I have just come back from the regional hospital authority. They are tendering for a mobile robot with a six-axis collaborative arm and a two-finger gripper, to move sample boxes between laboratory benches at night, when they can't find staff. The framework calls for 200 a year.

**The work**
- Boxes are 200 × 150 mm and weigh up to 3 kg. The robot takes them from worktops beside it, with the box centre up to 450 mm from its own centre line, and sets them down on itself. A power cut mustn't drop one.
- It carries 250 N of goods.
- The arm is rated for 10 kg at the tool face. It must also unbolt and work on their fixed benches, with 1,150 mm of reach from the shoulder.

**Getting about**
- At most 1,100 mm long and 650 mm wide without the arm, which folds in over the vehicle for driving.
- At most 175 kg without goods, for the raised floors.
- 1.2 m/s, stopping within 0.8 m of seeing a person. ISO 3691-4 applies, including its lying 200 mm test body.
- Door sills of 10 mm.
- Two hours of ordinary work between charges. Docks and spare batteries are 24 V. One technician changes a battery on the ward.
- Indoors, wiped down daily with disinfectant.

**Given interfaces**
- Tool face: ISO 9409-1-50-4-M6.
- Bench pattern for the arm: four M8 on a 170 mm circle, two 8 mm dowels.
- Their 12-inch teach pendant, 300 × 231 × 40 mm, travels on the robot.

**Price**
Tenders are scored half on price. We need to sell at 65,000 euros or less, with no large tooling bill up front.

**Who makes it**
Our own shop mills, turns, cuts and bends sheet, welds, paints and assembles. Regular suppliers cover castings of every kind, forgings, extrusions, plastics moulding and forming, rubber, gears, springs, printing, grinding, heat treatment, coatings and circuit boards.

---

**An arm that can tip its own vehicle**

I start with balance, because it can sink the whole idea. A 10 kg load at 1.30 m gives 10 × 9.81 × 1.30 = 128 N m at the shoulder. I estimate another 130 N m for the arm itself, so 258 N m in all.

The vehicle stands on four swivel casters 203 mm either side of the middle. When they trail inward by 40 mm, the support shrinks to 163 mm. Two sprung drive wheels take 640 N off the casters. At 140 kg the casters on one side lift at (1,373 − 640) × 0.163 = 119 N m.

Ballast can't close that gap. To hold 258 N m the robot would need 258 / 0.163 + 640 = 2,220 N, or 227 kg. At the full 650 mm width it would still need 198 kg, and the limit is 175. Feet that drop at each stop would work, but they add four actuators and a delay at every bench.

So the arm is held in by locked safety settings. The moment about the base's middle is capped at 105 N m sideways, 155 behind and 210 ahead. Fixed planes at 500, 900 and 1,000 mm back that up. The caps are set for a build nearer 153 kg, which lifts at about 141 N m; 105 still lies under the 119 of a light one. With a side plane at 600 mm, 10 kg at rest could give 141 N m, where a light build with that load aboard lifts at 135, so the plane lies at 500. The wheels get torque only while the arm reports that it is folded.

The side pick fits. A full 10 kg at 450 mm gives 44 N m and the wrist adds about 20, while the upper arm leans back over the other side. That is about 64 of the 105 N m allowed.

I put the arm near the middle, at x = 20, and spend the ballast low down: the chassis is a 7.94 mm S235 plate of about 24 kg, 157 mm above the floor.

**Driving, sills and people**

Four omnidirectional wheels would let the robot sidestep to a bench. They need four gearmotors where two driven wheels and casters need two, and the price decides for two.

Each 125 mm wheel sits on a trailing swing arm. Its spring has a rate of 3.6 N/mm and is compressed 50 mm, so it gives 180 N. Through the 245 : 160 lever that is 275 N at the tyre, and the drive unit's weight brings it to about 320 N. The wheel can rise 22 mm and drop 14 mm.

On a 10 mm sill the front casters of a loaded robot need about 0.65 × 492 = 320 N of push, or 360 N if the robot weighs 153 kg. Two motors at 10 N m give 320 N rated and twice that at peak. The driven wheels then have to climb the sill themselves. The sill's edge lies 34 mm nearer to the swing arm's pivot than the axle does, so each wheel bears on it with 320 × 160 / 126 = 406 N. That takes 406 × 0.034 = 14 N m, over the rated torque but under the peak, and a grip of 0.65 from a standstill.

Braking at 2.1 m/s² from 1.5 m/s takes 0.54 m, and 0.1 s of reaction adds 0.15 m. With goods aboard that takes 347 N at the tyres. In forward travel the trailing arms, whose pivots lie 48 mm up, then take about 52 N off each wheel, so it needs a friction of 347 / 536 = 0.65, or 0.71 if the robot weighs 153 kg. A wet floor may not give that, so the controller holds the speed to 1.2 m/s and the braking to 1.3 m/s²: 0.55 + 0.12 = 0.67 m, at a friction of 0.41 with 153 kg.

Two 270° scanners at opposite corners look out through a slot between the covers, from 192 to 240 mm. The beam lies at 197 mm, just under the top of the 200 mm test body.

**A load path that misses the plastic**

The arm bolts to a riser on a 15.88 mm aluminium deck. Four steel columns carry the deck to 9.53 mm rails, and four posts carry the rails to the chassis plate. The cabinet's 1.52 mm skins reach the deck too, but I don't count on them. The posts pass through the upper shell, and the cabinet floor stays 0.5 mm clear of it, so no load enters the ABS.

Sheet steel is laser cut and bent, posts and columns are turned, and welding joins them into chassis and cabinet. The upper shell and end covers are thermoformed and the side skirts bent hot, because at 200 a year an injection mould of 890 × 580 mm would be just the tooling bill the brief rules out.

**Six joints in three sizes**

All six joints share one layout: a frameless motor, a 101:1 strain wave reducer, a crossed roller bearing and a brake round a hollow shaft. A planetary gearbox costs less, but 3 arcminutes of backlash at 1.3 m is already 1.1 mm at the tool.

- Shoulder: 258 N m needed at full stretch, 270 rated, 330 peak. The base joint is the same unit.
- Elbow: 68 N m from the load and about 40 from the forearm and wrist, against 135 rated.
- Wrists: 38 N m rated, which holds 10 kg at about 0.35 m from the axis. Heavy loads therefore hang with the tool pointing down.

The T-shaped housings are sand-cast A356 with machined seats. Milling them from solid would turn most of the block into chips, and 400, 200 and 600 a year don't pay for three sets of dies. The elbow's second housing keeps the medium size's diameters.

Each output spigot enters the next part of the arm and is held by radial screws under a rubber band. On the large joint, 330 N m on twelve M4 at 69.5 mm radius is about 400 N each in torsion, and about 800 N on the worst one in bending. This leaves the barrel smooth to wipe, and a joint comes off without opening its gears.

The links are 6061 tubes of 107.95 and 82.55 mm with 3.175 mm walls, bonded to turned fittings. The upper one sees 330,000 / 26,600 = 12 MPa, so stiffness matters here and strength doesn't.

**Holding a box when the power goes**

Air fingers would need a compressor on board. A screw-driven slide would have to guide fingers that end 438 mm from the tool face on a short rail. I use a linkage instead: two cranks, each turned by a bronze sector on a hardened worm. The worm's lead angle is 4.8°, which is self-locking at a friction of 0.1. Grease and vibration can bring that under the 0.08 it needs, so the grip motor needs a spring-applied brake too, and the casing more room.

The peak drive torque of 12 N m is shared by two cranks. At a 200 mm box the lever is 53 mm, so 6 / 0.053 = 113 N before pivot friction; I count on 90. With rubber at 0.5, two pads hold 2 × 0.5 × 90 = 90 N, and the box weighs 29 N. The pads open to about 237 mm at the tips and close to 153, so boxes are taken across the 200 mm side.

On the deck, four milled corners form a 202 × 152 mm nest with sloping lead-ins.

**Power and wiring**

A 24 V, 40 Ah battery feeds the base directly. A converter makes 48 V for the arm, which halves the current in its thin wires. Supply and bus run from joint to joint through the hollow shafts as unjacketed twisted wires, because a jacket wouldn't bear full turns. The gripper's cable runs outside the arm with loops at the wrists.

Batteries, scanners, casters, gearmotors, reducers, bearings and controllers are bought.

**Building and servicing**

The chassis is welded, then fitted with wheels, battery and electronics, wired and covered. The cabinet drops onto the posts, and its wiring meets the base's at four plugs in a hatch. Deck, arm joints and gripper follow, each built on the bench first.

To change the battery, the technician pulls its plug, takes out the tub's four screws and lets the tub down to the floor. Two webbing straps with cam buckles carry it on the way, because without them 10 kg could drop 55 mm on the technician's hands. The battery's top is then at 133 mm and slides out under the rear cover, whose edge is at 155.

**Check against the brief**

- Size without the arm: met, 982 × 580 mm now and 1,037 × 580 mm once the ends have grown for the scanners.
- Arm folded inside that outline: missed. As drawn, the tool cable's loop hangs out to 409 mm from the centre line, 119 mm past the side. So the gripper has to plug into the tool flange's socket instead. Whether its 1 A is enough for the grip motor and its new brake together has to be worked out, and so has the short cable's way from there to the casing. The elbow also stands 458 − 445 = 13 mm past the rear, until that end has grown for its scanner.
- Mass: 140 kg budgeted and perhaps 153 as built; met on either figure, to be confirmed on the scales.
- 10 kg and 1,150 mm on a bench: reach met with 1,304 mm. The 258 of 270 N m rests on my estimate of the arm's own weight and is to be tested. Each bench also needs a 48 V supply, an arm controller and, so that the stop button cuts the arm's power, a safety relay with two contactors. This design doesn't include them for a bench, so I offer the whole set as a bench kit, and ask the authority for how many benches.
- The same 10 kg on the vehicle: only inside the caps and planes. This is the main trade-off, and nothing mechanical enforces it. The side plane at 500 mm still leaves room for a box centre at 450, and the demonstration pick takes its box at 449. At worst 10 kg at rest there gives about 141 × 500 / 600 = 118 N m, and with it aboard a light build lifts at (1,373 + 98 − 640) × 0.163 = 135 N m. The shoulder doesn't come in with the plane, though. If only the load's 98 N and the wrist's 20 / 0.45 = 44 N do, 141 − 142 × 0.1 = 127 N m remain, so a tilt test has to confirm the 500 mm. The scanners' lower place, the grip brake and the gripper's new cable aren't in the model yet, and they hold up its release.
- Box at 450 mm to the side: met at rest; the allowance for acceleration is to be tested.
- 3 kg box held, also without power: met by calculation with power, missed without it, because the worm alone may slip. The grip motor's brake, its room in the casing and its output on the gripper's board have to be worked out; the worm's locking under vibration is to be tested.
- 250 N of goods: met for weight. When a 153 kg robot is about to tip with 10 kg on the arm, two casters share 1,501 + 250 + 98 − 640 = 1,209 N, and each is rated for 100 kg, or 981 N. The deck has a nest for one box, so more boxes need holders of their own. These must keep the goods' weight within 163 mm of the centre line, because further out it brings tipping nearer.
- 1.2 m/s: met; the motors allow 1.5.
- Stopping in 0.8 m: to be tested. It is 0.67 m by calculation if the tyres find their grip, which a freshly mopped floor may not give. Stopping in 0.8 m takes a friction of about 0.32; if the floor gives less, the drive wheels need stiffer springs, and the tilt caps have to be worked out again.
- ISO 3691-4: missed for the lying test body, the rest to be tested. The beam has 3 mm in hand under the test body's top, so floor slope matters. 0.2° lifts it over someone lying 1 m off, so scanners and slot have to come down to put it at 180 mm. The casters' plates lie in the way and must stay where they are for balance, so each end of the base has to grow by about 55 mm to carry its scanner past them. The chassis plate, walls and covers have to be worked out anew for that.
- 10 mm sill: to be tested. The peak torque is enough, but from a standstill the driven wheels need a grip of 0.65. If a wet sill doesn't give it, they have to be larger.
- Two hours: to be tested. 960 Wh lasts 2.7 h at an estimated 350 W, but only about 1.3 h with the arm at full power.
- 24 V docks and batteries: met for the voltage. Whether their docks reach the collector under the base, and their spares fit the plug and a tub made for 330 × 175 × 130 mm, I have to ask the authority.
- One-person battery change: to be tested, because the tub's four screws are reached from the floor, under a chassis only 157 mm up. The buckles of the two straps that let the tub down are reached the same way.
- Disinfectant: seals, bands and ABS covers to be tested.
- Tool face, bench pattern, pendant: met, with four M6 on a 50 mm circle, four holes for M8 screws and two 8 mm dowel holes on 170 mm, and a cradle 302 mm wide inside for the 300 mm pendant.
- 65,000 euros: not costed, so parts, hours and tooling have to be added up before we tender. Two driven wheels, sand castings and formed covers serve it. The joint caps still need three injection moulds, and the tyre one.

design.py (build123d, millimetres) builds the pieces and their assembly, and ends with product, the parts list, where each made piece names the folder of its shop programs. Its other words: bodies: what moves as one, the first standing still; joins: how the copies of a body hold; joints: a tree, each at 0 in the pose drawn; stops: copies that meet at the end of a range; loops: pins that close a linkage; couples: gears, screws, belts and cables; rolls: how it runs on the floor; springs: their two ends; order: each copy with the way it comes from, and how far; show: about six seconds of the product at work; along: threaded on before the wire is fixed; carries: the load of its use; yearly: how many are made in a year; spec: the ratings, loads, sizes and flows of such a product; drives: what moves each axis; tools: tool points with their payload; harnesses: wires and cables with their ends, holds and runs, cut to length. Part 1 of 5:

FILE: design.py
"""Mobile manipulator: a differential-drive base, a cabinet, a six-axis 10 kg cobot arm and a two-finger gripper."""
import math
from contextlib import contextmanager
from dataclasses import dataclass

from build123d import *


# ---------------------------------------------------------------- standards and stock
PITCH = {2: 0.4, 2.5: 0.45, 3: 0.5, 4: 0.7, 5: 0.8, 6: 1, 8: 1.25, 10: 1.5}  # ISO 261
CLEAR = {2: 2.4, 2.5: 2.9, 3: 3.4, 4: 4.5, 5: 5.5, 6: 6.6, 8: 9, 10: 11}  # ISO 273
HEAD = {2: 3.8, 2.5: 4.5, 3: 5.5, 4: 7, 5: 8.5, 6: 10, 8: 13, 10: 16}  # ISO 4762
KEY = {2: 1.5, 2.5: 2, 3: 2.5, 4: 3, 5: 4, 6: 5, 8: 6, 10: 8}
SUNK_HEAD, SUNK_BELOW = 2.24, 0.2  # ISO 10642 head over thread; how far a head lies under its face
THIN, SHEET, THICK, PLATE, SLAB, BAR = 1.52, 1.9, 3.04, 4.76, 7.94, 9.53  # sheet and plate gauges
SLIP, TIGHT, LEAD = 0.06, 0.04, 0.4  # play of a pilot, interference of a press fit, lead-in chamfer
PRESSURE = math.radians(20)  # ISO 53 gear teeth
PANEL_THREAD, PANEL_HOLE = 22, 22.3  # IEC 60947-5-1 panel fittings
CLINCH_HOLE, LOCK_FLATS = 5.4, 20  # self-clinching nut M4; body of a quarter-turn lock

# ---------------------------------------------------------------- mobile base
BASE_L, BASE_W, BASE_H, BASE_R = 890, 580, 352, 55
SHELL_Z, SHELL_EDGE, COVER_T, COVER_DRAFT = 240, 12, 3, 2
LEDGE_Z, LEDGE_W, BAND_Z, SKIRT_Z, END_COVER_Z = 192, 62, 168, 78, 155
SKIRT_X, APRON_X, ARCH_R, ARCH_LEAN, COVER_GAP = (-349, 399), (-170, 196), 66, 8, 2
CHASSIS_L, CHASSIS_W, CHASSIS_Z, CHASSIS_T = 850, 540, 157, SLAB  # a heavy plate, low down, steadies the base under the arm
CHASSIS_TOP = CHASSIS_Z + CHASSIS_T
WALL_X, WALL_Y, WALL_CUT, WALL_TOP = 372, 222, 61, 335
POST_D, POST_NECK, POST_THREAD, POST_PROUD = 31.75, 24, 20, 0.5  # the cabinet stands on the posts, clear of the shell
POSTS = [(x, y) for x in (-240, 270) for y in (-190, 190)]
SKIRT_SCREWS = [(x, -252) for x in (-220, 20, 260)]
END_SCREWS = [(410, y) for y in (-150, 110)]
TUB_L, TUB_W, TUB_Z, TUB_FLANGE, FOAM_T, FOAM_GAP = 334.6, 179.6, 55, 105, 5, 3.5
TUB_SCREWS = [(x, y) for x in (-120, 120) for y in (-99, 99)]
BATTERY, STRAP_W, STRAP_Y, STRAP_X = (330, 175, 130), 40, 112, -70
WEBBING, LOWERING_X, LOWERING_Y = (25, 1.5), 145, 120  # the straps that let the tub down, and their screws
BATTERY_SOCKET, BATTERY_SOCKET_AT, BATTERY_HOLE, BATTERY_HOLE_AT = (39, 19), (-55, 60), 24, (235, -55)  # Anderson SB50
BATTERY_TOP = TUB_Z + SHEET + BATTERY[2]
TRAY_X, TRAY_W, TRAY_Z = (-350, 100), 236, 202
TRAY_SCREWS = [(x, y) for x in (-340, 90) for y in (-108, 108)]
HATCH, HATCH_AT = (80, 110), (175, -20)  # the cables' way up into the cabinet
STAND_X, STAND_W, STAND_Y, STAND_Z = (136, 208, 232), 48, -17, 343  # the socket stand under the hatch: shelf's edge, leg and foot's end
STAND_SCREWS, SOCKET_RIM, SOCKET_FLANGE = [(STAND_X[2] - 8, y) for y in (STAND_Y - 15, STAND_Y + 15)], 1.5, 2
STAND_SOCKETS = {"Supply socket": ("XT90", 154, -29, 20), "Network socket": ("RJ45", 154, -5, 28),
                 "Stop socket": ("Micro-Fit 2x3", 184, -29, 16), "Interlock socket": ("Micro-Fit 2x4", 184, -5, 16)}  # plug, x, y, depth
WHEEL_D, WHEEL_W, HUB_D, WHEEL_X, TRACK = 125, 32, 108, 38, 445
AXLE_D, AXLE_KEY, AXLE_L, HUB_DISH = 14, 5, 26, 80  # DIN 6885 key 5 x 5
CASTERS = [(x, y) for x in (-305, 340) for y in (-203, 203)]
CASTER_TRAIL, CASTER_HOLES, CASTER_PLATE, FORK_W = 40, (80, 60), (100, 82, 3), 44
GEARBOX, GEARBOX_PILOT, GEARBOX_PCD, WHEEL_MOTOR_D, WHEEL_MOTOR_H = 62, 32, 52, 60, 190
HUB_RIB, HUB_NOTCHES, HUB_NOTCH_D = (112, 12), 12, 12  # the tyre is keyed on a notched rib
SWING_Y, SWING_Z, SWING_ARM, SWING_STOP = 190, 48, 160, Vector(-80, 12)  # inner face, pivot's height, pivot ahead of the axle, stop pin from the pivot
DROOP, BUMP = 5, 8
SPRING_X, SPRING_D, SPRING_WIRE, SPRING_FITTED, SPRING_FREE, SPRING_COILS = -85, 34, 3.2, 85, 135, 10  # 320 N at the wheel, 205 N fully dropped
SPRING_SEAT = (27, 8)
HANGER_EDGE, PIVOT_D, PIVOT_L, PIVOT_BUSH, THRUST_D = 16, 10, 12, 12, 30  # ISO 7379 shoulder screw
SWING_LAND, END_FLOAT = 7, 0.3  # the arm is milled to this thickness between its turned washers
THRUST_T = (PIVOT_L - SWING_LAND - END_FLOAT) / 2
SCANNER_D, SCANNER_BACK, SCANNER_Z, SCANNER_H, SCANNER_PORT = 88, 62, 167, 152, 100
SCAN_Z, SCAN_WINDOW = 197, 24  # the beam passes under the top of the lying 200 mm test body of ISO 3691-4
SCANNER_SCREWS = [(side * 22, 130) for side in (-1, 1)]
SIDE_LIGHT, END_LIGHT, LIGHT_H, LIGHT_T, LIGHT_Z = 660, 350, 40, 10, 214
CAMERA, CAMERA_X, CAMERA_Z, LENSES, LENS_D, CAMERA_SCREWS = (25, 90, 25), 424, 280, (-30, 0, 30), 14, (-22, 22)
ISOLATOR_AT, CHARGER_AT, CHARGER = (300, -80), (300, 40), (50, 120, 22)

# ---------------------------------------------------------------- cabinet
CAB_X, CAB_W, CAB_R, CAB_Z = (-425, 537), 550, 32, BASE_H + POST_PROUD
DECK_END, DECK_TOP, DECK_T, DECK_POCKET = 382, 548, 15.88, 10
CAB_TOP, TRAY_RIM = DECK_TOP - DECK_T, 417
CONSOLE_X, CONSOLE_SLOPE = (399, 462), 54
CONSOLE_FOOT = CAB_TOP - (CONSOLE_X[1] - CONSOLE_X[0]) * math.tan(math.radians(CONSOLE_SLOPE))
DOOR_X, DOOR_Z, DOOR_GAP, DOOR_RETURN, DOOR_PIVOT, LOCK_X = (-338, 380), (397, 518), 2, 18, (9, 10), 350
COLUMNS, COLUMN_D = [(x, y) for x in (-305, 335) for y in (-210, 210)], 22.225
RAIL_X, RAIL_Y = (-322, 352), (176, 228)
RAIL_TOP = CAB_Z + THIN + BAR
PANEL_X, PANEL_W = (-228, 258), 460
PANEL_SCREWS = [(x, y) for x in (-40, 245) for y in (-215, 215)]
DIN_AT, DIN_L, DIN_SCREWS = (200, 135), 150, (-60, 35)  # EN 60715 rail 35 x 7.5
FAN, FAN_T, FAN_HOLES, FAN_X, VENT_X, FAN_Z = 80, 25, 71.5, -140, 220, 450
NEST, NEST_AT = (202, 152), (-285, 121.5)  # for a box 200 x 150, ISO 3394
LOCATOR, LOCATOR_H, LOCATOR_LEDGE, LOCATOR_FLOOR, LOCATOR_CORNER, LOCATOR_LEAD, LOCATOR_SLOPE = 32, 22, 16, 7, 3.3, 5, 30
LOCATORS = [(NEST_AT[0] + i * (NEST[0] - LOCATOR_LEDGE) / 2, NEST_AT[1] + j * (NEST[1] - LOCATOR_LEDGE) / 2) for i, j in ((-1, -1), (1, -1), (1, 1), (-1, 1))]
SPARE_HOLES = [(-402, -85), (-180, -85), (202, 116), (202, -22)]
DECK_POCKETS = [(-295, -85, 180, 190), (-285, 105, 160, 150), (300, 0, 115, 370)]  # round the riser the plate stays whole
ARM_GLAND, ARM_CABLE, PENDANT_CABLE = (45, 150), 7.5, 5.4
BUTTONS, BUTTON_DOWN, PENDANT_GLAND = {"Start button": 205, "Mode switch": -175, "Reset button": -212}, 32, -250
PENDANT, PENDANT_BROW, SCREEN, CRADLE_FOOT, CRADLE_DOWN, CRADLE_LEAN, CRADLE_W = (231, 300, 40), 16, (165, 262), (8, 34), 146, 7, 220
CRADLE_SCREWS, CRADLE_HOOK, CRADLE_WING, CRADLE_LIP = [(24, y) for y in (-90, -30, 30, 90)], 14, (-60, -22), 17
STOP_BUTTON_AT, PENDANT_SLOTS, PENDANT_SEAM, TRAY_SLIT = (-196, -85), (-190, -135, -80), 24, 55

# ---------------------------------------------------------------- arm
ARM_X, RISER_H, ARM_PLUG, PLUG_TURN = 20, 62, 17, -35
SHOULDER_H, UPPER_ARM, FOREARM, WRIST_OFFSET, WRIST, TOOL_LENGTH = 180.7, 612.7, 571.6, 174.2, 119.9, 92
UPPER_ARM_ANGLE, FOREARM_ANGLE = 133, 16.5
FOOT_D, FOOT_PCD, FOOT_HOLE, FOOT_DOWEL, FOOT_DRUM, FOOT_CONE, FOOT_SEAT, FOOT_SOCKET = 190, 170, 8.5, 8, 49, 6, 45, 67
FOOT_BORE, RISER_BORE, RISER_THREAD, DOWEL_DEPTH = 133, 150, 18, 12
UPPER_TUBE, FOREARM_TUBE, TUBE_WALL, SLEEVE_L = 107.95, 82.55, 3.175, 28  # drawn tube 4 1/4 and 3 1/4 x 1/8 inch
BOND, LINK_PIN_D, LINK_PIN_L = 0.6, 4, 6  # the epoxy's gap takes up the tube's scatter; a solid pin, driven in while it is wet, clocks each fitting and shuts its own hole
TOOL_FACE, TOOL_BOSS, TOOL_RECESS, TOOL_PCD, TOOL_PIN, TOOL_WEB = 63, 6.5, 31.5, 50, 6, 14  # ISO 9409-1-50-4-M6
TOOL_BORE, TOOL_SPOKE, TOOL_SLOT, SENSOR_D, SENSOR_T, SENSOR_SEAL_T = 76, 5, 6, 44, 4, 2
RIM_SLOPE, CROWN_SLOPE, CAP_WALL, CAP_DRAFT, CAP_BEAD, CAP_SEAT, SCALLOP = 19, 6, 2.2, 2, 3, 4.6, 6.8
GASKET_T, GASKET_GAP, JOINT_GAP, SLIDE_RING_T = 1, 0.8, 1.2, 1
RATIO = 101
WEB, CLAMP_T, BEARING_W, CIRCLIP_T, SEAL_W, REAR_PLATE_T, WINDING, SMALL_THREAD = 14, 5.5, 7, 1.2, 4, 4, 6, 7
FLOAT = 0.01  # play of a floating bearing in its H6 seat
STAR_Z, MOTOR_RING_Z, SHAFT_END, BOARD_Z, TUBE_END, BOARD_T = 10, 14.6, 18.4, 21, 28.3, 1.6  # above the shelf
CHIP_H, READ_GAP, TRACK_T, RING_LIP, GUARD_T, GUARD_L = 0.9, 0.4, 1.2, 0.7, 0.6, 6
STAR_T, SHIM_T, GROOVE_W = 1.6, 0.3, 1.3  # the star is ground from sheet; DIN 471 groove
TUBE_BEARING_W, TUBE_SEAL_W, TUBE_HEAD, RELIEF = 4, 3, 1.5, 0.8  # RELIEF: the room under a flexspline's diaphragm
MOTOR_RING_TOP, OUTPUT_RING_Z, OUTPUT_RING_TOP = BOARD_Z - CHIP_H - READ_GAP, BOARD_Z + BOARD_T + CHIP_H + READ_GAP, TUBE_END + RING_LIP
STAR_ARMS, STAR_ARM_W, BRAKE_PIN_D, DRIVE_FLAT, LEAD_HOLE = 6, 5.5, 4, 1, 12.5
SHAFT_PLUG_ANGLE, MOTOR_PLUG_ANGLE, ELBOW_PORT_ANGLE, POCKET_R, CAST_R = -65, 30, 125, 8.5, 3
POST_ANGLES, BRAKE_ANGLE, BRAKE_STROKE, SOLENOID, SOLENOID_EARS = (50, 180, 310), 230, 4, (16, 12, 13), 18
ELBOW_FLOOR, ELBOW_HOLE, ELBOW_BOARD, ELBOW_BOARD_Y, ELBOW_SPACER = -54, 34, (54, 28), -26, 5
ELBOW_BOARD_HOLES = [(-23, 10), (23, 10), (0, -10)]


@dataclass(frozen=True)
class Core:
    """The hollow shaft of a joint and what sits round it, as diameters"""
    name: str
    bearing: int
    journal: float
    bearing_d: float
    groove: float  # DIN 471: the groove, the clip's width at its back, and the height of its lugs
    clip_w: float
    lug: float
    seal_d: float
    clamp_d: float
    shaft_bore: float
    tube_head: float  # the cable tube as drawn, as ground, and its bore
    tube: float
    tube_bore: float
    tube_bearing: int
    tube_bearing_d: float
    tube_seal_d: float
    star_d: float
    spring_d: float
    ring_d: float
    board_d: float
    board_bore: float
    plug_pcd: float
    motor_plug: tuple  # x and y on the board
    brake_plug: tuple

    shoulder = property(lambda c: c.journal + 3.6)
    clamp_pcd = property(lambda c: c.bearing_d + 7)
    post_pcd = property(lambda c: c.board_d - 9)
    track_r = property(lambda c: c.ring_d / 2 - 3.75)  # between an encoder ring's two tracks


WIDE = Core("Wide", 6805, 25, 37, 23.9, 3, 4.4, 35, 53, 20, 15.875, 15, 13, 6702, 21, 21, 40, 33, 34.5, 92, 20, 50, (-27, 23), (-15, -35))
NARROW = Core("Narrow", 6804, 20, 32, 19, 2.6, 4, 30, 48, 15, 12.7, 12, 10.2, 6701, 18, 16, 34, 26, 30, 68, 15.5, 41, (-19, 16), (-12, -24))


@dataclass(frozen=True)
class Size:
    """One size of joint. Its origin is where the branch (+x) meets the barrel; the cap is toward +z, the output toward -z."""
    name: str
    core: Core
    d: float  # barrel
    neck: float  # branch
    out: float  # origin to the next link's face
    branch: float  # origin to the branch's face
    blend: float
    rim: float  # origin to the middle of the slanted rim
    crown: float  # origin to the middle of the cap's top
    crown_r: float
    cap_screws: int
    band: float
    screws: int  # in each circle; this and all below
    radial: int  # thread of the screws under the band
    axial: int  # thread of the reducer's screws
    spigot: float
    mouth: float
    disc: float  # the output flange's thickness
    gear: int  # catalogue size of the reducer
    race_d: float
    race_pcd: float
    race_w: float
    run_d: float  # the circle that the crossed rollers run on
    roller: float
    spline_screw: int
    spline_d: float
    spline_pcd: float
    spline_w: float
    flex_d: float
    brim: float
    stator_d: float
    stator_bore: float
    stator_l: float
    spring_t: float  # the brake's disc spring
    spring_free: float
    spring_fitted: float

    seat = property(lambda s: s.neck - 0.6)
    band_bore = property(lambda s: round(0.99 * s.seat, 1))  # before it is stretched on
    room = property(lambda s: s.d - 16)
    pocket = property(lambda s: s.spigot - 4)
    window = property(lambda s: round(0.3 * s.d))
    rear_pcd = property(lambda s: (s.stator_d + s.room) / 2)
    lead_r = property(lambda s: min((s.stator_d + s.stator_bore) / 4 + 2, s.core.board_d / 2 - 3))
    brim_bore = property(lambda s: s.run_d + 1)
    brim_z = property(lambda s: s.disc - s.out)
    race_z = property(lambda s: s.brim_z + s.brim)
    spline_z = property(lambda s: s.race_z + s.race_w)
    roller_z = property(lambda s: s.spline_z - s.roller)
    web_z = property(lambda s: s.spline_z + s.spline_w)
    floor = property(lambda s: s.web_z + WEB)
    stack_z = property(lambda s: s.floor + 1 + WINDING)
    shelf = property(lambda s: s.floor + s.stator_l + 2)


LARGE = Size("Large", WIDE, d=151, neck=148, out=90, branch=97, blend=8, rim=56, crown=88, crown_r=10, cap_screws=6, band=11.5,
             screws=12, radial=4, axial=5, spigot=139, mouth=143, disc=10, gear=32, race_d=140, race_pcd=127, race_w=22,
             run_d=118, roller=7, spline_screw=35, spline_d=110, spline_pcd=100, spline_w=14, flex_d=81, brim=3, stator_d=115, stator_bore=74, stator_l=39,
             spring_t=0.8, spring_free=1.8, spring_fitted=1.05)  # 1010 N
MEDIUM = Size("Medium", WIDE, d=116, neck=113, out=61, branch=74, blend=4, rim=46, crown=76, crown_r=9, cap_screws=3, band=11.5,
              screws=10, radial=4, axial=4, spigot=104, mouth=109, disc=8, gear=25, race_d=106, race_pcd=94, race_w=17,
              run_d=87, roller=4.5, spline_screw=30, spline_d=82, spline_pcd=74, spline_w=10, flex_d=62, brim=2.5, stator_d=85, stator_bore=52, stator_l=29,
              spring_t=0.65, spring_free=1.55, spring_fitted=0.9)  # 510 N
SMALL = Size("Small", NARROW, d=90, neck=88, out=62, branch=WRIST - 62, blend=4, rim=34.5, crown=58, crown_r=8, cap_screws=3, band=9,
             screws=8, radial=3, axial=3, spigot=81, mouth=84, disc=7, gear=17, race_d=80, race_pcd=73, race_w=13,
             run_d=66, roller=4, spline_screw=22, spline_d=60, spline_pcd=54, spline_w=8, flex_d=44, brim=2, stator_d=60, stator_bore=36, stator_l=24,
             spring_t=0.45, spring_free=1.05, spring_fitted=0.65)  # 180 N
PILOT, PILOT_L = 0.02, 2.5  # play and reach of the output flange's lip round the outer race
ELBOW_OUT = LARGE.branch + LARGE.out - MEDIUM.out + WRIST - WRIST_OFFSET  # forearm's axis to the elbow's output face
FITTINGS = {"Shoulder fitting": (LARGE, UPPER_TUBE, 24), "Upper elbow fitting": (MEDIUM, UPPER_TUBE, 34),
            "Lower elbow fitting": (MEDIUM, FOREARM_TUBE, 24), "Wrist fitting": (SMALL, FOREARM_TUBE, 34)}  # joint, tube, length in view

# ---------------------------------------------------------------- gripper: x across, y out from the tool face, z through
COUPLING_D, COUPLING_T = 75, 10
BODY_W, BODY_T, BODY_R, BODY_END, HEAD_T, HEAD_START, PALM_W, PALM_Y = 75, 60, 13, 41, 28, 58, 42, 96
CRANK_AT, KNUCKLE_AT, INNER_AT, LINK_REACH = Vector(26, 66), Vector(61, 64), Vector(10, 73), Vector(41, 40)
OUTER_END, INNER_END = CRANK_AT + LINK_REACH, INNER_AT + LINK_REACH
STROKE, GRIP, BOX_GRIP, CURL = 85, 47, 24, 18
LINK_W, CHEEK, SIDE_PLAY, TIP_T, PIN_D, BUSH_D, BUSH_L, HEXAGON = 12, 5, 0.2, 18, 5, 7, 8, 5
PIN_HOLE = PIN_D - 0.03  # the pivot pins are h6: tight in the links' cheeks, free in their bushes
FORK_T = HEAD_T + 2 * (SIDE_PLAY + CHEEK)
BRIDGE_START, BRIDGE_GAP, HEEL, TOE, TOE_H, SPRING_SLOT = 17, 9.5, 11, 18, (8, 14), (8, 7)
LOCK_ALONG, LOCK_SPAN, LOCK_THREAD, LOCK_LENGTH = -13.8, 17.5, 4, 20  # two screws a finger: from the knuckle along the crank, and apart
WORM_MODULE, WORM_D, WORM_L, WORM_HUB, SECTOR_TEETH, SECTOR_W, SECTOR_JOURNAL, SECTOR_BUSH, BACKLASH = 1, 12, 10, 4.5, 22, 8, 10, 12, 0.15
SECTOR_D, SECTOR_HOB_D = 25, 13  # over the throat's horns; pitch diameter of the hob, a little over the worm's
SECTOR_STOP, SECTOR_STOP_PLAY = 3, 0.02  # the open stop begins so far along the sector's back
SPUR_MODULE, PINION_TEETH, SPUR_TEETH, SPUR_W = 0.5, 28, 50, 3.5
CROSS_SHAFT, CROSS_BEARING, MOTOR_SHAFT, SHAFT_FLAT, COLLAR = 6, (13, 5), 4, 0.5, 7.6
PINION_HUB, WORM_HUB_D, WORM_PIN_D = (10, 5.5), 9.4, 2
WORM_Y = CRANK_AT.Y - (WORM_D + WORM_MODULE * SECTOR_TEETH) / 2
GRIP_MOTOR_Y = WORM_Y - SPUR_MODULE * (PINION_TEETH + SPUR_TEETH) / 2
GRIP_MOTOR_D, GRIP_MOTOR_L, GRIP_MOTOR_PCD, CARRIER_X, CARRIER_W, CARRIER_WALL = 22, 45, 17, (-16.5, 12), 16, 2.5
CASING_WALL, WELL_W, WELL_Y, WELL_END, WELL_DEPTHS = 1.5, 36, 17, WORM_Y + 14, (12, 14, 26)  # pockets of the casing
GRIP_BOARD, GRIP_BOARD_AT, GRIP_BOARD_HOLES, GRIP_BOARD_THREAD = (34, 22), (0, 29, 24), [(-14, 8), (-14, -8)], 3.4
GRIP_PLUGS = [(14.8, 2), (-2, -6.3)]  # supply and motor, on the board
CASING_BOLT, CASING_SCREW, CARRIER_SCREWS, LAMP_AT, CABLE_PORT = (24, 22.5, 36), (13, 88), [(x, WORM_Y - 4) for x in (-5.8, 0.8)], (0, 21), (24, 6)
CARRIER_DOWELS, CARRIER_DOWEL, CARRIER_DOWEL_L, CARRIER_DOWEL_DEPTH = [(x, WORM_Y - 4) for x in (-13, 8)], 3, 8, 4.5
BRACKET_X, BRACKET_Y, BRACKET_BAR, BRACKET_Z = (54, 150), (122, 160), 6.5, (-14, 6)
FINGER_X, FINGER_W, FINGER_T, FINGER_END, FINGER_LEAN, PAD_T, PAD_L = 137, 14, 12, 438, 1.5, 3, 245
PAD_W, BLADE_T = 36, 2.5
BRACKET_SCREWS, TOOL_CABLE = (133, 149), 4.5

# ---------------------------------------------------------------- bought electronic units
EAR, SOCKET_H, TIE_MOUNT = 6, 3, (12.5, 3.8)
PLUGS = {"XT90": (21, 10), "XT60": (16, 8), "Micro-Fit 2x1": (4, 7), "Micro-Fit 2x2": (7, 7), "Micro-Fit 2x3": (10, 7), "Micro-Fit 2x4": (13, 7), "Micro-Fit 2x5": (16, 7), "Mini-Fit 2x3": (14, 10),
         "RJ45": (14, 13), "USB-C": (12, 7), "pluggable 3.81 2": (8, 11), "pluggable 3.81 4": (16, 11), "pluggable 3.81 6": (24, 11), "pluggable 5.08 7": (36, 15), "ferrule": (22, 9)}


@dataclass(frozen=True)
class Unit:
    bought: str
    grams: int
    finish: str
    size: tuple
    at: tuple  # x, y, z and the turn about z
    sockets: dict  # name: plug, and where it is on the top (or on the -y side)
    on_side: bool = False
    on_rail: bool = False
    count: int = 1  # side by side along y

    place = property(lambda u: Pos(*u.at[:3]) * Rot(0, 0, u.at[3]))
    places = property(lambda u: [u.place * Pos(0, k * (u.size[1] + 2)) for k in range(u.count)])
    screws = property(lambda u: [tuple((u.place * Pos(side * (u.size[0] / 2 + EAR), 0)).position)[:2] for side in (-1, 1)])

    def mouth(self, name):
        _, a, b = self.sockets[name]
        return Pos(a, -self.size[1] / 2 - SOCKET_H, b) * Rot(90, 0, 0) if self.on_side else Pos(a, b, self.size[2] + SOCKET_H)


ON_TRAY, ON_PANEL, PAIR, QUAD = TRAY_Z + THICK, RAIL_TOP + THICK, "Micro-Fit 2x1", "Micro-Fit 2x2"
BASE_UNITS = {
    "Power board": Unit("power distribution board 24 V 50 A with resettable electronic fuses, charge switch, light driver, gyro and CAN", 450, "green plastic", (150, 100, 24), (-5, -55, ON_TRAY, 0),
                        {"battery": ("XT90", 58, -35), "cabinet": ("XT90", 58, 0), "charger": ("XT60", 58, 35), "wheels": ("XT60", 20, 35),
                         "computer": (PAIR, -65, 38), "safety": (PAIR, -65, -20), "router": (PAIR, -50, 20), "light 1": (PAIR, 20, -40),
                         "light 2": (PAIR, -35, 38), "light 3": (PAIR, 20, 17), "light 4": (PAIR, -50, -40), "bus": (QUAD, -10, 15)}),
    "Wheel controller": Unit("two-channel motor controller 24 V 2 x 20 A with brake outputs, quick stop and safe torque off", 500, "black paint", (140, 100, 24), (-5, 55, ON_TRAY, 0),
                             {"supply": ("XT60", 20, 0), "right": ("Mini-Fit 2x3", 56, -20), "left": ("Mini-Fit 2x3", 56, 18), "right encoder": ("Micro-Fit 2x4", 56, -40),
                              "left encoder": ("Micro-Fit 2x4", 56, 0), "stop": ("Micro-Fit 2x3", -58, -36), "counts": ("Micro-Fit 2x5", -58, -14),
                              "bus": (QUAD, -58, 10), "bus on": (QUAD, -10, -30)}),
    "Safety controller": Unit("safety controller 24 V 5 W with two-channel inputs and outputs, speed monitor and Ethernet gateway", 400, "yellow plastic", (100, 90, 45), (-175, -55, ON_TRAY, 0),
                              {"supply": (PAIR, 38, -20), "wheels": ("Micro-Fit 2x3", 38, 32), "counts": ("Micro-Fit 2x5", 14, 32), "loop": ("Micro-Fit 2x3", 12, -28),
                               "arm": ("Micro-Fit 2x4", 15, 5), "scanner 1": ("Micro-Fit 2x3", -10, 32), "scanner 2": ("Micro-Fit 2x3", -35, -25), "net": ("RJ45", -36, 12)}),
    "Computer": Unit("fanless computer 24 V 40 W", 700, "dark grey paint", (110, 100, 45), (-175, 55, ON_TRAY, 0),
                     {"supply": (PAIR, 42, -20), "bus": (QUAD, 42, 10), "camera": ("USB-C", 20, 35), "net": ("RJ45", -30, 25), "sound": (PAIR, -42, -35)}),
    "Router": Unit("wireless router 24 V 7 W", 250, "white plastic", (100, 70, 26), (-292, 48, ON_TRAY, 90),
                   {"supply": (PAIR, -38, 0), "computer": ("RJ45", 32, 0), "arm": ("RJ45", 0, 10), "safety": ("RJ45", -16, -20)}),
    "Speaker": Unit("boxed speaker 4 ohm 5 W", 150, "black plastic", (60, 60, 35), (-292, -70, ON_TRAY, 0), {"sound": (PAIR, 15, 15)}),
}
CABINET_UNITS = {
    "Arm controller": Unit("arm controller 48 V DC 615 W with safety inputs and outputs, safe planes, torque and momentum limits, precharge and brake chopper", 4300, "light grey paint", (420, 160, 112), (-145, 0, ON_PANEL, 90),
                           {"logic": (PAIR, -110, 97), "pendant": ("Micro-Fit 2x5", -185, 104), "buttons": (QUAD, -60, 104), "net": ("RJ45", -20, 82),
                            "motors": ("XT60", 60, 97), "stop": (QUAD, 110, 104), "guard": ("Micro-Fit 2x4", 22, 104), "arm": ("pluggable 5.08 7", 150, 47), "fan": (PAIR, 195, 97)}, on_side=True),
    "Converter": Unit("fused DC converter 24 V to 48 V 1 kW", 1900, "aluminium", (200, 120, 42), (45, -100, ON_PANEL, 90),
                      {"in": ("XT90", 45, -35), "out": ("XT60", 85, -35), "logic": (PAIR, -10, 20)}),
    "Contactor": Unit("safety contactor 48 V DC 50 A with 24 V coil and mirror contact", 450, "grey plastic", (80, 45, 70), (DIN_AT[0], DIN_AT[1] - 50, ON_PANEL + 4.5, 0),
                      {"in": ("ferrule", 24, -10), "out": ("ferrule", -24, -10), "coil": ("pluggable 3.81 4", 0, 13)}, on_rail=True, count=2),
    "Safety relay": Unit("two-channel safety relay 24 V with instant and delayed contacts, feedback loop and monitored reset", 300, "yellow plastic", (95, 45, 80), (DIN_AT[0], DIN_AT[1] + 45, ON_PANEL + 4.5, 0),
                         {"loop": ("pluggable 3.81 6", 32, -11), "arm": ("pluggable 3.81 4", -35, -11), "coil 1": ("pluggable 3.81 4", -8, 11), "coil 2": ("pluggable 3.81 4", 0, -11),
                          "reset": ("pluggable 3.81 2", 38, 11)}, on_rail=True),
}
TRAY_NUTS = [spot for unit in BASE_UNITS.values() for spot in unit.screws]
PANEL_NUTS = [spot for unit in CABINET_UNITS.values() if not unit.on_rail for spot in unit.screws] + [(DIN_AT[0], DIN_AT[1] + y) for y in DIN_SCREWS]


# ================================================================ sketches and hole features
UP, DOWN = (Align.CENTER, Align.CENTER, Align.MIN), (Align.CENTER, Align.CENTER, Align.MAX)
CUT, FLIP, HALF_TURN, HOME = Mode.SUBTRACT, Rot(180, 0, 0), Rot(0, 0, 180), Location()


def polar(radius, degrees):
    return radius * math.cos(math.radians(degrees)), radius * math.sin(math.radians(degrees))


def heading(vector):
    return math.degrees(math.atan2(vector.Y, vector.X))


def facing(point, normal, x_dir=None):
    """A place on a face: its z points out of the material."""
    return Location(Plane(point, x_dir=x_dir, z_dir=normal))


def circle(pcd, count, z, start=0.0, down=False):
    return [Pos(*polar(pcd / 2, start + 360 * k / count), z) * (FLIP if down else HOME) for k in range(count)]


def spokes(d, count, z):
    return [Rot(0, 0, 360 * (k + 0.5) / count) * Pos(d / 2, 0, z) * Rot(0, 90, 0) for k in range(count)]


def level(points, z, down=False):
    return [Pos(x, y, z) * (FLIP if down else HOME) for x, y in points]


def corners(length, width, x=0.0, y=0.0):
    return [(x + i * length / 2, y + j * width / 2) for i in (-1, 1) for j in (-1, 1)]


def outline(points, plane=Plane.XY):
    """A polygon of (x, y) or (x, y, corner radius)."""
    with BuildSketch(plane) as sketch:
        Polygon(*[p[:2] for p in points], align=None)
        for p in points:
            if len(p) > 2:
                fillet(sketch.vertices().sort_by_distance((*p[:2], 0))[0], p[2])
    return sketch.sketch


def rounded(length, width, radius, x=0.0, y=0.0, plane=Plane.XY):
    with BuildSketch(plane) as sketch:
        with Locations((x, y)):
            RectangleRounded(length, width, radius)
    return sketch.sketch


def turned(points):
    """The half section of a round piece, from (diameter, z) or (diameter, z, chamfer); a negative chamfer is a radius."""
    spots, section = [Vector(p[0] / 2, p[1]) for p in points], []
    for k, (p, here) in enumerate(zip(points, spots)):
        if len(p) > 2 and p[2] > 0:
            section += [tuple(here + (other - here).normalized() * p[2])[:2] for other in (spots[k - 1], spots[(k + 1) % len(spots)])]
        else:
            section.append((here.X, here.Y, *(-r for r in p[2:])))
    return outline(section, Plane.XZ)


def ring(bore, d, z, height, edge=0.0):
    broken = (edge,) if edge else ()
    inner = broken if bore else ()
    return turned([(bore, z, *inner), (d, z, *broken), (d, z + height, *broken), (bore, z + height, *inner)])


def folded(points, t, radius, plane=Plane.XY):
    """The section of a bent sheet: it lies to the left of the line through the points, with one inside radius."""
    spots = [Vector(*p) for p in points]
    ways = [(b - a).normalized() for a, b in zip(spots, spots[1:])]
    near, far = [], []
    for spot, before, after in zip(spots, [ways[0], *ways], [*ways, ways[-1]]):
        across = spot + Vector(0, 0, 1).cross(before + after) * (t / (1 + before.dot(after)))
        turn = before.cross(after).Z
        radii = [(), ()] if abs(turn) < 1e-6 else [(radius + t,), (radius,)][::1 if turn > 0 else -1]
        near.append((spot.X, spot.Y, *radii[0]))
        far.append((across.X, across.Y, *radii[1]))
    return outline(near + far[::-1], plane)


def flank_point(module, teeth, backlash, r, tooth, side, shift=0.0, pressure=PRESSURE):
    """The point at radius r on one side of an involute tooth; tooth 0 lies on +x."""
    pitch_r = module * teeth / 2
    roll = math.acos(min(pitch_r * math.cos(pressure) / r, 1))
    half = (module * (math.pi / 2 + 2 * shift * math.tan(pressure)) - backlash) / (2 * pitch_r) + math.tan(pressure) - pressure - math.tan(roll) + roll
    return polar(r, 360 * tooth / teeth + side * math.degrees(half))


def toothed(module, teeth, backlash, plane=Plane.XY):
    """A 20 degree involute wheel with a tooth on +x."""
    pitch_r = module * teeth / 2
    base_r, root_r, tip_r = pitch_r * math.cos(PRESSURE), pitch_r - 1.25 * module, pitch_r + module
    flank = lambda r, tooth, side: flank_point(module, teeth, backlash, r, tooth, side)
    with BuildSketch(plane) as sketch:
        with BuildLine():
            for k in range(teeth):
                for side in (-1, 1):
                    ThreePointArc(*(flank(r, k, side) for r in (max(base_r, root_r), pitch_r, tip_r)))
                    if base_r > root_r:
                        Line(flank(root_r, k, side), flank(base_r, k, side))
                Line(flank(tip_r, k, -1), flank(tip_r, k, 1))
                Line(flank(root_r, k, 1), flank(root_r, k + 1, -1))
        make_face()
    return sketch.sketch


def hexagon(across_flats, z=0.0):
    with BuildSketch(Plane.XY.offset(z)) as sketch:
        RegularPolygon(across_flats / 2, 6, major_radius=False)
    return sketch.sketch


def block(x, y, z, mode=Mode.ADD):
    """A box between two values of each of x, y and z."""
    with Locations(Pos(sum(x) / 2, sum(y) / 2, sum(z) / 2)):
        Box(abs(x[1] - x[0]), abs(y[1] - y[0]), abs(z[1] - z[0]), mode=mode)


def about(width, middle=0.0):
    return middle - width / 2, middle + width / 2


def boss(places, d, height, mode=Mode.ADD):
    with Locations(*places):
        Cylinder(d / 2, height, align=UP, mode=mode)


def drill(places, d, depth):
    with Locations(*places):
        Cylinder(d / 2, depth, align=DOWN, mode=CUT)


def tap(places, thread, depth):
    """A blind thread, with the tap drill going on beneath it."""
    drill(places, thread, depth)
    drill(places, round(thread - PITCH[thread] + 0.01, 1), depth + 2 * PITCH[thread])


def counterbore(seats, thread, above, below):
    boss(seats, HEAD[thread] + 0.5, above, CUT)
    drill(seats, CLEAR[thread], below)


def countersink(places, thread, depth):
    mouth = SUNK_HEAD * thread / 2 + SUNK_BELOW + 0.2
    with Locations(*[p * Pos(0, 0, 0.2) for p in places]):
        Cone(thread / 2, mouth, mouth - thread / 2, align=DOWN, mode=CUT)
    drill(places, CLEAR[thread], depth)


# ================================================================ standard parts
def make_screw(standard, thread, length):
    tip = [(0, -length), (thread, -length, 0.12 * thread)]
    with BuildPart() as screw:
        if standard == "ISO4762":
            top, key = thread, KEY[thread]
            revolve(turned([*tip, (thread, 0), (HEAD[thread], 0), (HEAD[thread], top, 0.1 * thread), (0, top)]))
        elif standard == "ISO7380":
            top, key = 0.55 * thread, 0.62 * thread
            revolve(turned([*tip, (thread, 0), (1.9 * thread, 0), (1.9 * thread, 0.15 * top), (1.3 * thread, top, -0.5 * thread), (0, top)]))
        else:
            top, key = 0, 0.62 * thread
            revolve(turned([*tip, (thread, (1 - SUNK_HEAD) * thread / 2), (SUNK_HEAD * thread, 0), (0, 0)]))
        extrude(hexagon(key, top), -0.45 * thread, mode=CUT)
    return screw.part


def make_set_screw(thread, length):
    with BuildPart() as screw:
        revolve(ring(0, thread, -length, length, 0.15 * thread))
        extrude(hexagon(thread / 2), -length / 2, mode=CUT)
    return screw.part


def make_ring(bore, d, height, edge=0.0):
    """Bearing rings, bushes, spacers, seals, magnet rings and dowels, standing on z = 0."""
    with BuildPart() as part:
        revolve(ring(bore, d, 0, height, edge))
    return part.part


def make_sealed_ring(bore, land, d, height):
    """A ball bearing's outer ring with its seals, which lie below its faces."""
    with BuildPart() as part:
        revolve(ring(land, d, 0, height, 0.3))
        revolve(ring(bore, land, 0.4, height - 0.8))
    return part.part


def make_nut(thread, across_flats, height, collar=0.0):
    with BuildPart() as nut:
        extrude(hexagon(across_flats), height)
        boss([HOME], across_flats - 1, height + collar)
        boss([HOME], thread, height + collar, CUT)
    return nut.part


def make_clinch_nut():
    with BuildPart() as nut:
        revolve(turned([(4, -0.9), (CLINCH_HOLE, -0.9), (CLINCH_HOLE, 0), (7.9, 0), (7.9, 2), (4, 2)]))
    return nut.part


def make_o_ring(bore, cord):
    with BuildPart() as seal:
        Torus((bore + cord) / 2, cord / 2)
    return seal.part


def make_open_grommet(hole, wall):
    with BuildPart() as grommet:
        revolve(ring(hole - 2, hole + 2, -0.9, wall + 1.8, -0.4))
        revolve(ring(hole, hole + 2, 0, wall), mode=CUT)
    return grommet.part


def make_tie_mount():
    side, height = TIE_MOUNT
    with BuildPart() as part:
        extrude(rounded(side, side, 1.5), 1.2)
        block(about(7), about(4), (0, height))
        block(about(4), about(4), (1.2, height - 1), CUT)
    return part.part


def make_gland(thread, cable):
    with BuildPart() as gland:
        revolve(turned([(0, -8), (thread, -8, 0.8), (thread, 0), (thread + 2.5, 0), (thread + 2.5, 15, -4), (0, 15)]))
        extrude(hexagon(thread + 3), 4)
        drill([Pos(0, 0, 15)], cable, 23)
    return gland.part


# ================================================================ arm: housings and caps
def rim_plane(s, above=0.0):
    return Plane((0, 0, s.rim + above), x_dir=(0, -1, 0), z_dir=(-math.sin(math.radians(RIM_SLOPE)), 0, math.cos(math.radians(RIM_SLOPE))))


def cap_screw_places(s, above=0.0):
    spots = [polar(s.d / 2 - 4.5, 360 * (k + 0.5) / s.cap_screws) for k in range(s.cap_screws)]
    return [Pos(x, y, s.rim + above + x * math.tan(math.radians(RIM_SLOPE))) * Rot(0, 0, heading(Vector(x, y))) for x, y in spots]


def branch_face(s):
    return facing((s.branch, 0, 0), (1, 0, 0), (0, 0, 1))


def band_screws(s, face, sunk=0.0):
    """The radial screws of a socket whose mouth is at face."""
    return [face * spoke for spoke in spokes(s.seat - 2 * sunk, s.screws, -s.band / 2)]


def socket(s, face):
    """Bore, band seat and screw holes where a spigot goes in."""
    axis = Axis(face.position, Plane(face).z_dir)
    revolve(turned([(0, 0), (s.spigot + 2 * LEAD, 0), (s.spigot, -LEAD), (s.spigot, -s.band - 0.5), (0, -s.band - 0.5)]).moved(face), axis, mode=CUT)
    revolve(ring(s.seat, s.d + 4, -s.band, s.band).moved(face), axis, mode=CUT)
    countersink(band_screws(s, face), s.radial, (s.seat - s.spigot) / 2 + 1)


def housing_bore(s):
    """The inside of a joint housing from the output end to the cap end, as (diameter, z, chamfer)."""
    c, end, bearing_z = s.core, JOINT_GAP - s.out, s.web_z + CLAMP_T
    return [(s.mouth + 1.2, end), (s.mouth, end + 1.2), (s.mouth, s.spline_z + 1), (s.spline_d + 6, s.web_z - 3), (s.spline_d, s.web_z - 3, LEAD),
            (s.spline_d, s.web_z), (c.clamp_d, s.web_z, LEAD), (c.clamp_d, bearing_z), (c.bearing_d, bearing_z, LEAD),
            (c.bearing_d, bearing_z + BEARING_W), (c.bearing_d - 3, bearing_z + BEARING_W), (c.bearing_d - 3, s.floor),
            (s.stator_d - 2, s.floor), (s.stator_d - 2, s.stack_z), (s.stator_d, s.stack_z), (s.stator_d, s.shelf, LEAD),
            (s.room, s.shelf), (s.room, s.crown)]


def elbow_bore():
    """A floor over the socket carries the elbow's board."""
    under = MEDIUM.band + 0.5 - ELBOW_OUT
    return [(MEDIUM.room, -ELBOW_OUT), (MEDIUM.room, under), (ELBOW_HOLE, under, 1), (ELBOW_HOLE, ELBOW_FLOOR, 1), (MEDIUM.room, ELBOW_FLOOR), (MEDIUM.room, MEDIUM.crown)]


def make_tee(s, end, stock=0.0):
    """The outside of a housing: barrel and branch, blended. The casting has stock on its three faces."""
    with BuildPart() as tee:
        Cylinder(s.d / 2, 2 * s.d, rotation=(0, 0, 180))
        boss([Rot(0, 90, 0)], s.neck, s.branch + stock)
        fillet(tee.edges().filter_by(GeomType.BSPLINE), s.blend)
        split(bisect_by=Plane.XY.offset(end - stock))
        split(bisect_by=rim_plane(s, stock), keep=Keep.BOTTOM)
    return tee.part


def make_branch_pocket(s, floor, above, beyond):
    """The cored hollow of the branch down to x = floor, or only its part over z = above"""
    with BuildPart() as pocket:
        with BuildSketch(Plane.YZ.offset(floor)):
            with Locations(Rot(0, 0, -90)):
                Circle(s.pocket / 2 - POCKET_R)
            if above is not None:
                split(bisect_by=Plane.ZX.offset(above + POCKET_R))
            offset(amount=POCKET_R)
        extrude(amount=s.branch + beyond - floor, dir=(1, 0, 0))
        fillet(pocket.faces().sort_by(Axis.X)[0].edges(), CAST_R)
    return pocket.part


def branch_pockets(s, driven=True, core_print=0):
    """Down to the barrel, down to the motor's wall, and the wires' way from the board into the branch."""
    steps = [(s.d / 2 + 0.5, None, core_print), (s.room / 2 + 1, s.web_z + 5, 0), (s.window, s.shelf + 2, 0)] if driven else [(s.window / 2, None, core_print)]
    return [make_branch_pocket(s, *step) for step in steps]


def bored(points):
    return turned([(0, points[0][1]), *points, (0, points[-1][1])])


def cap_threads(s):
    """A spot face on the slanted rim starts each drill square."""
    boss(cap_screw_places(s, -1.2), 4, 3, CUT)
    tap(cap_screw_places(s, -1.2), 3, SMALL_THREAD)


def make_housing(s):
    with BuildPart() as housing:
        add(make_tee(s, JOINT_GAP - s.out))
        revolve(bored(housing_bore(s)), mode=CUT)
        for pocket in branch_pockets(s):
            add(pocket, mode=CUT)
        socket(s, branch_face(s))
        tap(circle(s.spline_pcd, s.screws, s.web_z, down=True), s.axial, s.axial + 4.5)
        drill(circle(s.core.clamp_pcd, 3, s.floor, 30), 3, WEB - CLAMP_T)
        tap(circle(s.rear_pcd, 4, s.shelf, 15), 3, SMALL_THREAD)
        cap_threads(s)
    return housing.part


ELBOW_PORT = Rot(0, 0, ELBOW_PORT_ANGLE) * Pos(MEDIUM.d / 2 - 1.3, 0, -43) * Rot(0, 90, 0)  # the tool cable's gland
ELBOW_POSTS = level([(x, y + ELBOW_BOARD_Y) for x, y in ELBOW_BOARD_HOLES], ELBOW_FLOOR)


def make_elbow_housing():
    """The forearm's half of the elbow: the medium housing's outside, with a socket in place of a drive."""
    with BuildPart() as housing:
        add(make_tee(MEDIUM, -ELBOW_OUT))
        revolve(bored(elbow_bore()), mode=CUT)
        add(branch_pockets(MEDIUM, driven=False), mode=CUT)
        socket(MEDIUM, branch_face(MEDIUM))
        socket(MEDIUM, Pos(0, 0, -ELBOW_OUT) * FLIP)
        boss([ELBOW_PORT], 23, 3, CUT)
        drill([ELBOW_PORT], 16, 9)
        drill(ELBOW_POSTS, 3, SMALL_THREAD)
        cap_threads(MEDIUM)
    return housing.part


def make_cap_body(s, inset):
    """The cap's outside, or with inset its hollow: a drafted drum under a leaning crown, scalloped at each screw."""
    low = s.rim - s.d / 2 * math.tan(math.radians(RIM_SLOPE)) - 2
    with BuildPart() as body:
        with Locations((0, 0, low)):
            Cone(s.d / 2 - inset, s.d / 2 - inset - s.d * math.tan(math.radians(CAP_DRAFT)), s.d, align=UP)
        split(bisect_by=Plane(Pos(0, 0, s.crown - inset) * Rot(0, -CROWN_SLOPE, 0)), keep=Keep.BOTTOM)
        fillet(body.faces().sort_by(Axis.Z)[-1].edges(), s.crown_r - inset)
        if not inset:
            add(make_cap_bead(s))
        for seat in cap_screw_places(s, CAP_SEAT - 4 * inset):
            with BuildSketch(Plane(seat)):
                SlotCenterPoint((5, 0), (0, 0), SCALLOP + 1.7 * inset)
            extrude(amount=s.d / 2, taper=-CAP_DRAFT, mode=CUT)
    return body.part


def make_cap_bead(s):
    with BuildPart() as bead:
        with Locations((0, 0, s.rim)):
            Cone(s.d / 2 + 0.8 + s.d / 100, s.d / 2 + 0.8 - s.d / 100, s.d)
        split(bisect_by=rim_plane(s, GASKET_GAP + CAP_BEAD), keep=Keep.BOTTOM)
    return bead.part


def make_cap(s):
    with BuildPart() as cap:
        add(make_cap_body(s, 0))
        add(make_cap_body(s, CAP_WALL), mode=CUT)
        split(bisect_by=rim_plane(s, GASKET_GAP))
        drill(cap_screw_places(s, CAP_SEAT), CLEAR[3], 2 * CAP_SEAT)
    return cap.part


def make_gasket(s):
    stretch = 1 / math.cos(math.radians(RIM_SLOPE))
    with BuildPart() as gasket:
        with BuildSketch():
            Ellipse(s.d / 2, s.d / 2 * stretch)
            Ellipse(s.room / 2, s.room / 2 * stretch, mode=CUT)
            with Locations(*[tuple(rim_plane(s).to_local_coords(p.position))[:2] for p in cap_screw_places(s)]):
                Circle(2.1, mode=CUT)
        extrude(amount=GASKET_T)
    return gasket.part


def make_band(s):
    """Flat rubber ring, stretched over the radial screws."""
    with BuildPart() as band:
        revolve(ring(s.band_bore, s.d, -s.band, s.band))
    return band.part


def make_slide_ring(s):
    with BuildPart() as slide:
        revolve(ring(s.mouth - 0.2, s.d - 0.6, 0, SLIDE_RING_T))
    return slide.part


# ================================================================ arm: inside a joint
def spigot_bore(s):
    return s.race_pcd - HEAD[s.axial] - 3


def flange_screw_seats(s):
    return circle(s.race_pcd, s.screws, s.race_z - s.axial - 4, down=True)


def spline_screw_seats(s):
    return circle(s.spline_pcd, s.screws, s.web_z + s.axial + 3 - s.spline_screw, down=True)


def flange_screw_length(s):
    return min(4 * s.axial, 16)


def race_thread(s):
    return flange_screw_length(s) - s.axial - 3


def make_output_flange(s):
    """Its lip goes round the flexspline's brim and the outer race, and centres all three on each other.
    It clamps the brim only: inside that it is recessed, so that the diaphragm flexes freely."""
    c, z, rim, spigot = s.core, -s.out, s.mouth - 0.6, s.spigot - SLIP
    groove, groove_z, lip, recess = s.mouth - 2.5, s.brim_z - 3.5, s.race_z + PILOT_L, s.brim_z - RELIEF
    seat, head = c.tube + SLIP, math.ceil(c.tube_head)
    with BuildPart() as flange:
        revolve(turned([(seat, z + TUBE_HEAD), (head, z + TUBE_HEAD), (head, z, LEAD), (spigot_bore(s), z), (spigot_bore(s), z - s.band, LEAD), (spigot, z - s.band, 0.8), (spigot, z),
                        (rim, z), (rim, groove_z), (groove, groove_z), (groove, groove_z + 2), (rim, groove_z + 2), (rim, lip, 0.3),
                        (s.race_d + PILOT, lip, 0.3), (s.race_d + PILOT, s.brim_z), (s.brim_bore, s.brim_z), (s.brim_bore, recess), (seat, recess, 0.2)]))
        counterbore(flange_screw_seats(s), s.axial, 2 * s.band, s.disc)
        drill(spokes(s.spigot, s.screws, z - s.band / 2), s.radial, (s.spigot - spigot_bore(s)) / 2 + 1)
    return flange.part

def make_cable_tube(s):
    """Turns with the output: it shields the wires from the rotor and brings the output's angle back to the board.
    It goes in through flange, lip seal and ball bearing, and its adhesive sets while that bearing centres it."""
    c, shoulder, top = s.core, TUBE_HEAD - s.out, s.shelf + TUBE_END
    with BuildPart() as tube:
        revolve(turned([(c.tube_bore, -s.out, 0.3), (c.tube_head, -s.out, 0.3), (c.tube_head, shoulder), (c.tube, shoulder), (c.tube, top, 0.3), (c.tube_bore, top, 0.3)]))
    return tube.part


def make_wire_guard(c):
    """Lines a mouth of the cable tube, so that the wires bend over round plastic."""
    bore = c.tube_bore - 2 * GUARD_T
    with BuildPart() as guard:
        revolve(turned([(bore, -GUARD_L), (c.tube_bore + SLIP, -GUARD_L, 0.3), (c.tube_bore + SLIP, 0), (c.tube_bore + 4, 0), (c.tube_bore + 4, 1.5, -0.5), (bore, 1.5, -1.5)]))
    return guard.part


def ring_screw(c, motor):
    """Where an encoder ring's set screw bears on its shaft."""
    d, z = (c.journal, SHAFT_END - 2) if motor else (c.tube, TUBE_END - 1.6)
    return facing((-d / 2, 0, z), (-1, 0, 0))


def make_encoder_ring(c, motor):
    """Two tracks of 32 and 31 pole pairs face the board; their field dies away within 2 mm. The hub stops on the end of its shaft."""
    shaft, tube, back = c.journal + SLIP / 2, c.tube + SLIP / 2, OUTPUT_RING_Z + TRACK_T
    with BuildPart() as part:
        if motor:
            revolve(turned([(shaft, MOTOR_RING_Z, 0.3), (c.ring_d, MOTOR_RING_Z, 0.3), (c.ring_d, MOTOR_RING_TOP), (c.shaft_bore, MOTOR_RING_TOP), (c.shaft_bore, SHAFT_END), (shaft, SHAFT_END)]))
        else:
            revolve(turned([(tube, OUTPUT_RING_Z, 0.3), (c.ring_d, OUTPUT_RING_Z), (c.ring_d, back), (tube + 8, back), (tube + 8, OUTPUT_RING_TOP, 0.3),
                            (c.tube_bore + 0.2, OUTPUT_RING_TOP), (c.tube_bore + 0.2, TUBE_END), (tube, TUBE_END)]))
        drill([ring_screw(c, motor) * Pos(0, 0, 5.5)], 2, 6)
    return part.part


def circlip_heights(s):
    return s.web_z + CLAMP_T - CIRCLIP_T, s.shelf + STAR_Z + STAR_T + s.spring_fitted + SHIM_T


def journals(s):
    """Where the rotor shaft's two ground lengths begin and end."""
    return (s.spline_z, s.web_z + CLAMP_T + BEARING_W), (s.shelf, s.shelf + SHAFT_END)


def rotor_shaft_section(s, journal):
    """The brake's circlip lies on the outer flank of its groove. The bore holds the cable tube's seal at the reducer's end, and its bearing at the other."""
    c, ((end, bearing_top), (_, top)), (front_clip, rear_clip) = s.core, journals(s), circlip_heights(s)
    play = GROOVE_W - CIRCLIP_T
    front, rear = ([(journal, z), (c.groove, z), (c.groove, z + GROOVE_W), (journal, z + GROOVE_W)] for z in (front_clip - play / 2, rear_clip - play))
    return turned([(c.shaft_bore, end + TUBE_SEAL_W), (c.tube_seal_d, end + TUBE_SEAL_W), (c.tube_seal_d, end, 0.3), (journal, end, 0.6 + (journal - c.journal) / 2), *front,
                   (journal, bearing_top), (c.shoulder, bearing_top), (c.shoulder, s.stack_z - 2), (c.shoulder + 2, s.stack_z - 2), (c.shoulder + 2, s.stack_z), (c.shoulder, s.stack_z),
                   (c.shoulder, s.shelf, 0.3), (journal, s.shelf), *rear, (journal, top, LEAD + (journal - c.journal) / 2), (c.tube_bearing_d, top, 0.3),
                   (c.tube_bearing_d, top - TUBE_BEARING_W), (c.shaft_bore, top - TUBE_BEARING_W)])


def make_rotor_shaft(s):
    """Two flats drive the wave generator."""
    journal = s.core.journal
    with BuildPart() as shaft:
        revolve(rotor_shaft_section(s, journal))
        for side in (1, -1):
            block(about(journal), (side * (journal / 2 - DRIVE_FLAT), side * journal), (s.spline_z, s.web_z - 1), CUT)
    return shaft.part


def make_clamp_plate(c):
    """Holds the front bearing's outer ring and carries the shaft seal; the circlip's lugs turn inside its lip."""
    with BuildPart() as plate:
        revolve(turned([(c.seal_d, 0, LEAD), (c.clamp_d - SLIP, 0, 0.2), (c.clamp_d - SLIP, CLAMP_T, LEAD), (c.seal_d - 1, CLAMP_T), (c.seal_d - 1, SEAL_W), (c.seal_d, SEAL_W)]))
        countersink(circle(c.clamp_pcd, 3, 0, 30, down=True), 3, CLAMP_T)
    return plate.part


def solenoid_place(c):
    return Rot(0, 0, BRAKE_ANGLE) * Pos(c.star_d / 2 + 2, 0, REAR_PLATE_T)


def solenoid_screws(c, z):
    return [solenoid_place(c) * Pos(SOLENOID[0] / 2, y, z) for y in about(SOLENOID_EARS)]


def board_posts(c, z):
    return level([polar(c.post_pcd / 2, angle) for angle in POST_ANGLES], z)


def make_bearing_plate(s):
    """The rear bearing's outer ring slides in its seat: the front bearing alone places the rotor along the axis."""
    c, hub, seat = s.core, BEARING_W + 1.5, s.core.bearing_d + FLOAT
    with BuildPart() as plate:
        revolve(turned([(seat, 0, LEAD), (s.room - SLIP, 0, LEAD), (s.room - SLIP, REAR_PLATE_T, 0.2), (c.bearing_d + 3.5, REAR_PLATE_T),
                        (c.bearing_d + 3.5, hub, LEAD), (c.bearing_d - 3, hub), (c.bearing_d - 3, BEARING_W + 0.2), (seat, BEARING_W + 0.2)]))
        drill(circle(s.rear_pcd, 4, REAR_PLATE_T, 15), CLEAR[3], REAR_PLATE_T)
        drill(board_posts(c, REAR_PLATE_T), 3, REAR_PLATE_T)
        drill(solenoid_screws(c, 0), 3, REAR_PLATE_T)
        drill([Pos(0, s.lead_r, REAR_PLATE_T)], LEAD_HOLE, REAR_PLATE_T)
    return plate.part


def make_flanged_grommet():
    with BuildPart() as grommet:
        revolve(ring(LEAD_HOLE - 2, LEAD_HOLE - 0.1, 0, REAR_PLATE_T))
        revolve(ring(LEAD_HOLE - 2, LEAD_HOLE + 2, REAR_PLATE_T, 1))
    return grommet.part


def make_friction_ring(c):
    with BuildPart() as part:
        revolve(ring(c.journal + 0.1, c.shoulder, 0, STAR_Z - BEARING_W, 0.2))
    return part.part


def make_brake_star(c, stock=0.0):
    """The arms are undercut: each flank lies along the pin that it meets, so that the load can't push the pin back."""
    root, tip, pin = c.spring_d / 2, c.star_d / 2, BRAKE_PIN_D / 2
    lean = math.asin((STAR_ARM_W / 2 + pin) / tip)
    flank = lambda r, side: polar(r, side * math.degrees(lean - math.asin(pin / r)))
    arm = outline([flank(root - 1, -1), (*flank(tip, -1), 0.5), (*flank(tip, 1), 0.5), flank(root - 1, 1)])
    with BuildPart() as star:
        with BuildSketch(Plane.XY.offset(-stock)) as sketch:
            Circle(root)
            with PolarLocations(0, STAR_ARMS, 180 / STAR_ARMS):
                add(arm)
            fillet([v for v in sketch.vertices() if abs(math.hypot(v.X, v.Y) - root) < 0.01 and abs(v.Y) > 0.01], 0.5)
            Circle(c.journal / 2 + 0.15, mode=CUT)
        extrude(amount=STAR_T + 2 * stock)
    return star.part


def make_disc_spring(s):
    """Its rim presses the star onto the friction ring; its bore bears on a shim under the circlip.
    Each stack is gauged, and the shim chosen that gives the fitted height within 0.05; the slip torque is then checked."""
    c, bore = s.core, s.core.journal + 0.3
    with BuildPart() as spring:
        revolve(turned([(c.spring_d, 0), (c.spring_d, s.spring_t), (bore, s.spring_fitted), (bore, s.spring_fitted - s.spring_t)]))
    return spring.part


def make_drive_board(c):
    with BuildPart() as board:
        with BuildSketch():
            Circle(c.board_d / 2)
            Circle(c.board_bore / 2, mode=CUT)
            with Locations((0, c.board_d / 2), (0, -c.board_d / 2)):
                Circle(7, mode=CUT)
        extrude(amount=BOARD_T)
        drill(board_posts(c, BOARD_T), 3.2, BOARD_T)
    return board.part


def make_elbow_board():
    with BuildPart() as board:
        extrude(rounded(*ELBOW_BOARD, 4), BOARD_T)
        drill(level(ELBOW_BOARD_HOLES, BOARD_T), 3.2, BOARD_T)
    return board.part


def make_stator(s):
    d, bore, top = s.stator_d - SLIP, s.stator_bore, s.stator_l - 2 * WINDING
    with BuildPart() as stator:
        revolve(ring(bore, d, 0, top, 0.3))
        revolve(ring(bore + 2, d - 4, -WINDING, s.stator_l, -2))
    return stator.part


def make_circular_spline(s):
    with BuildPart() as spline:
        revolve(ring(s.flex_d + 0.4, s.spline_d - 0.02, 0, s.spline_w, LEAD))
        revolve(ring(s.flex_d + 1, s.flex_d + 3, -1.5, 2.5))
        boss(circle(s.spline_pcd, s.screws, 0), CLEAR[s.axial], s.spline_w, CUT)
    return spline.part
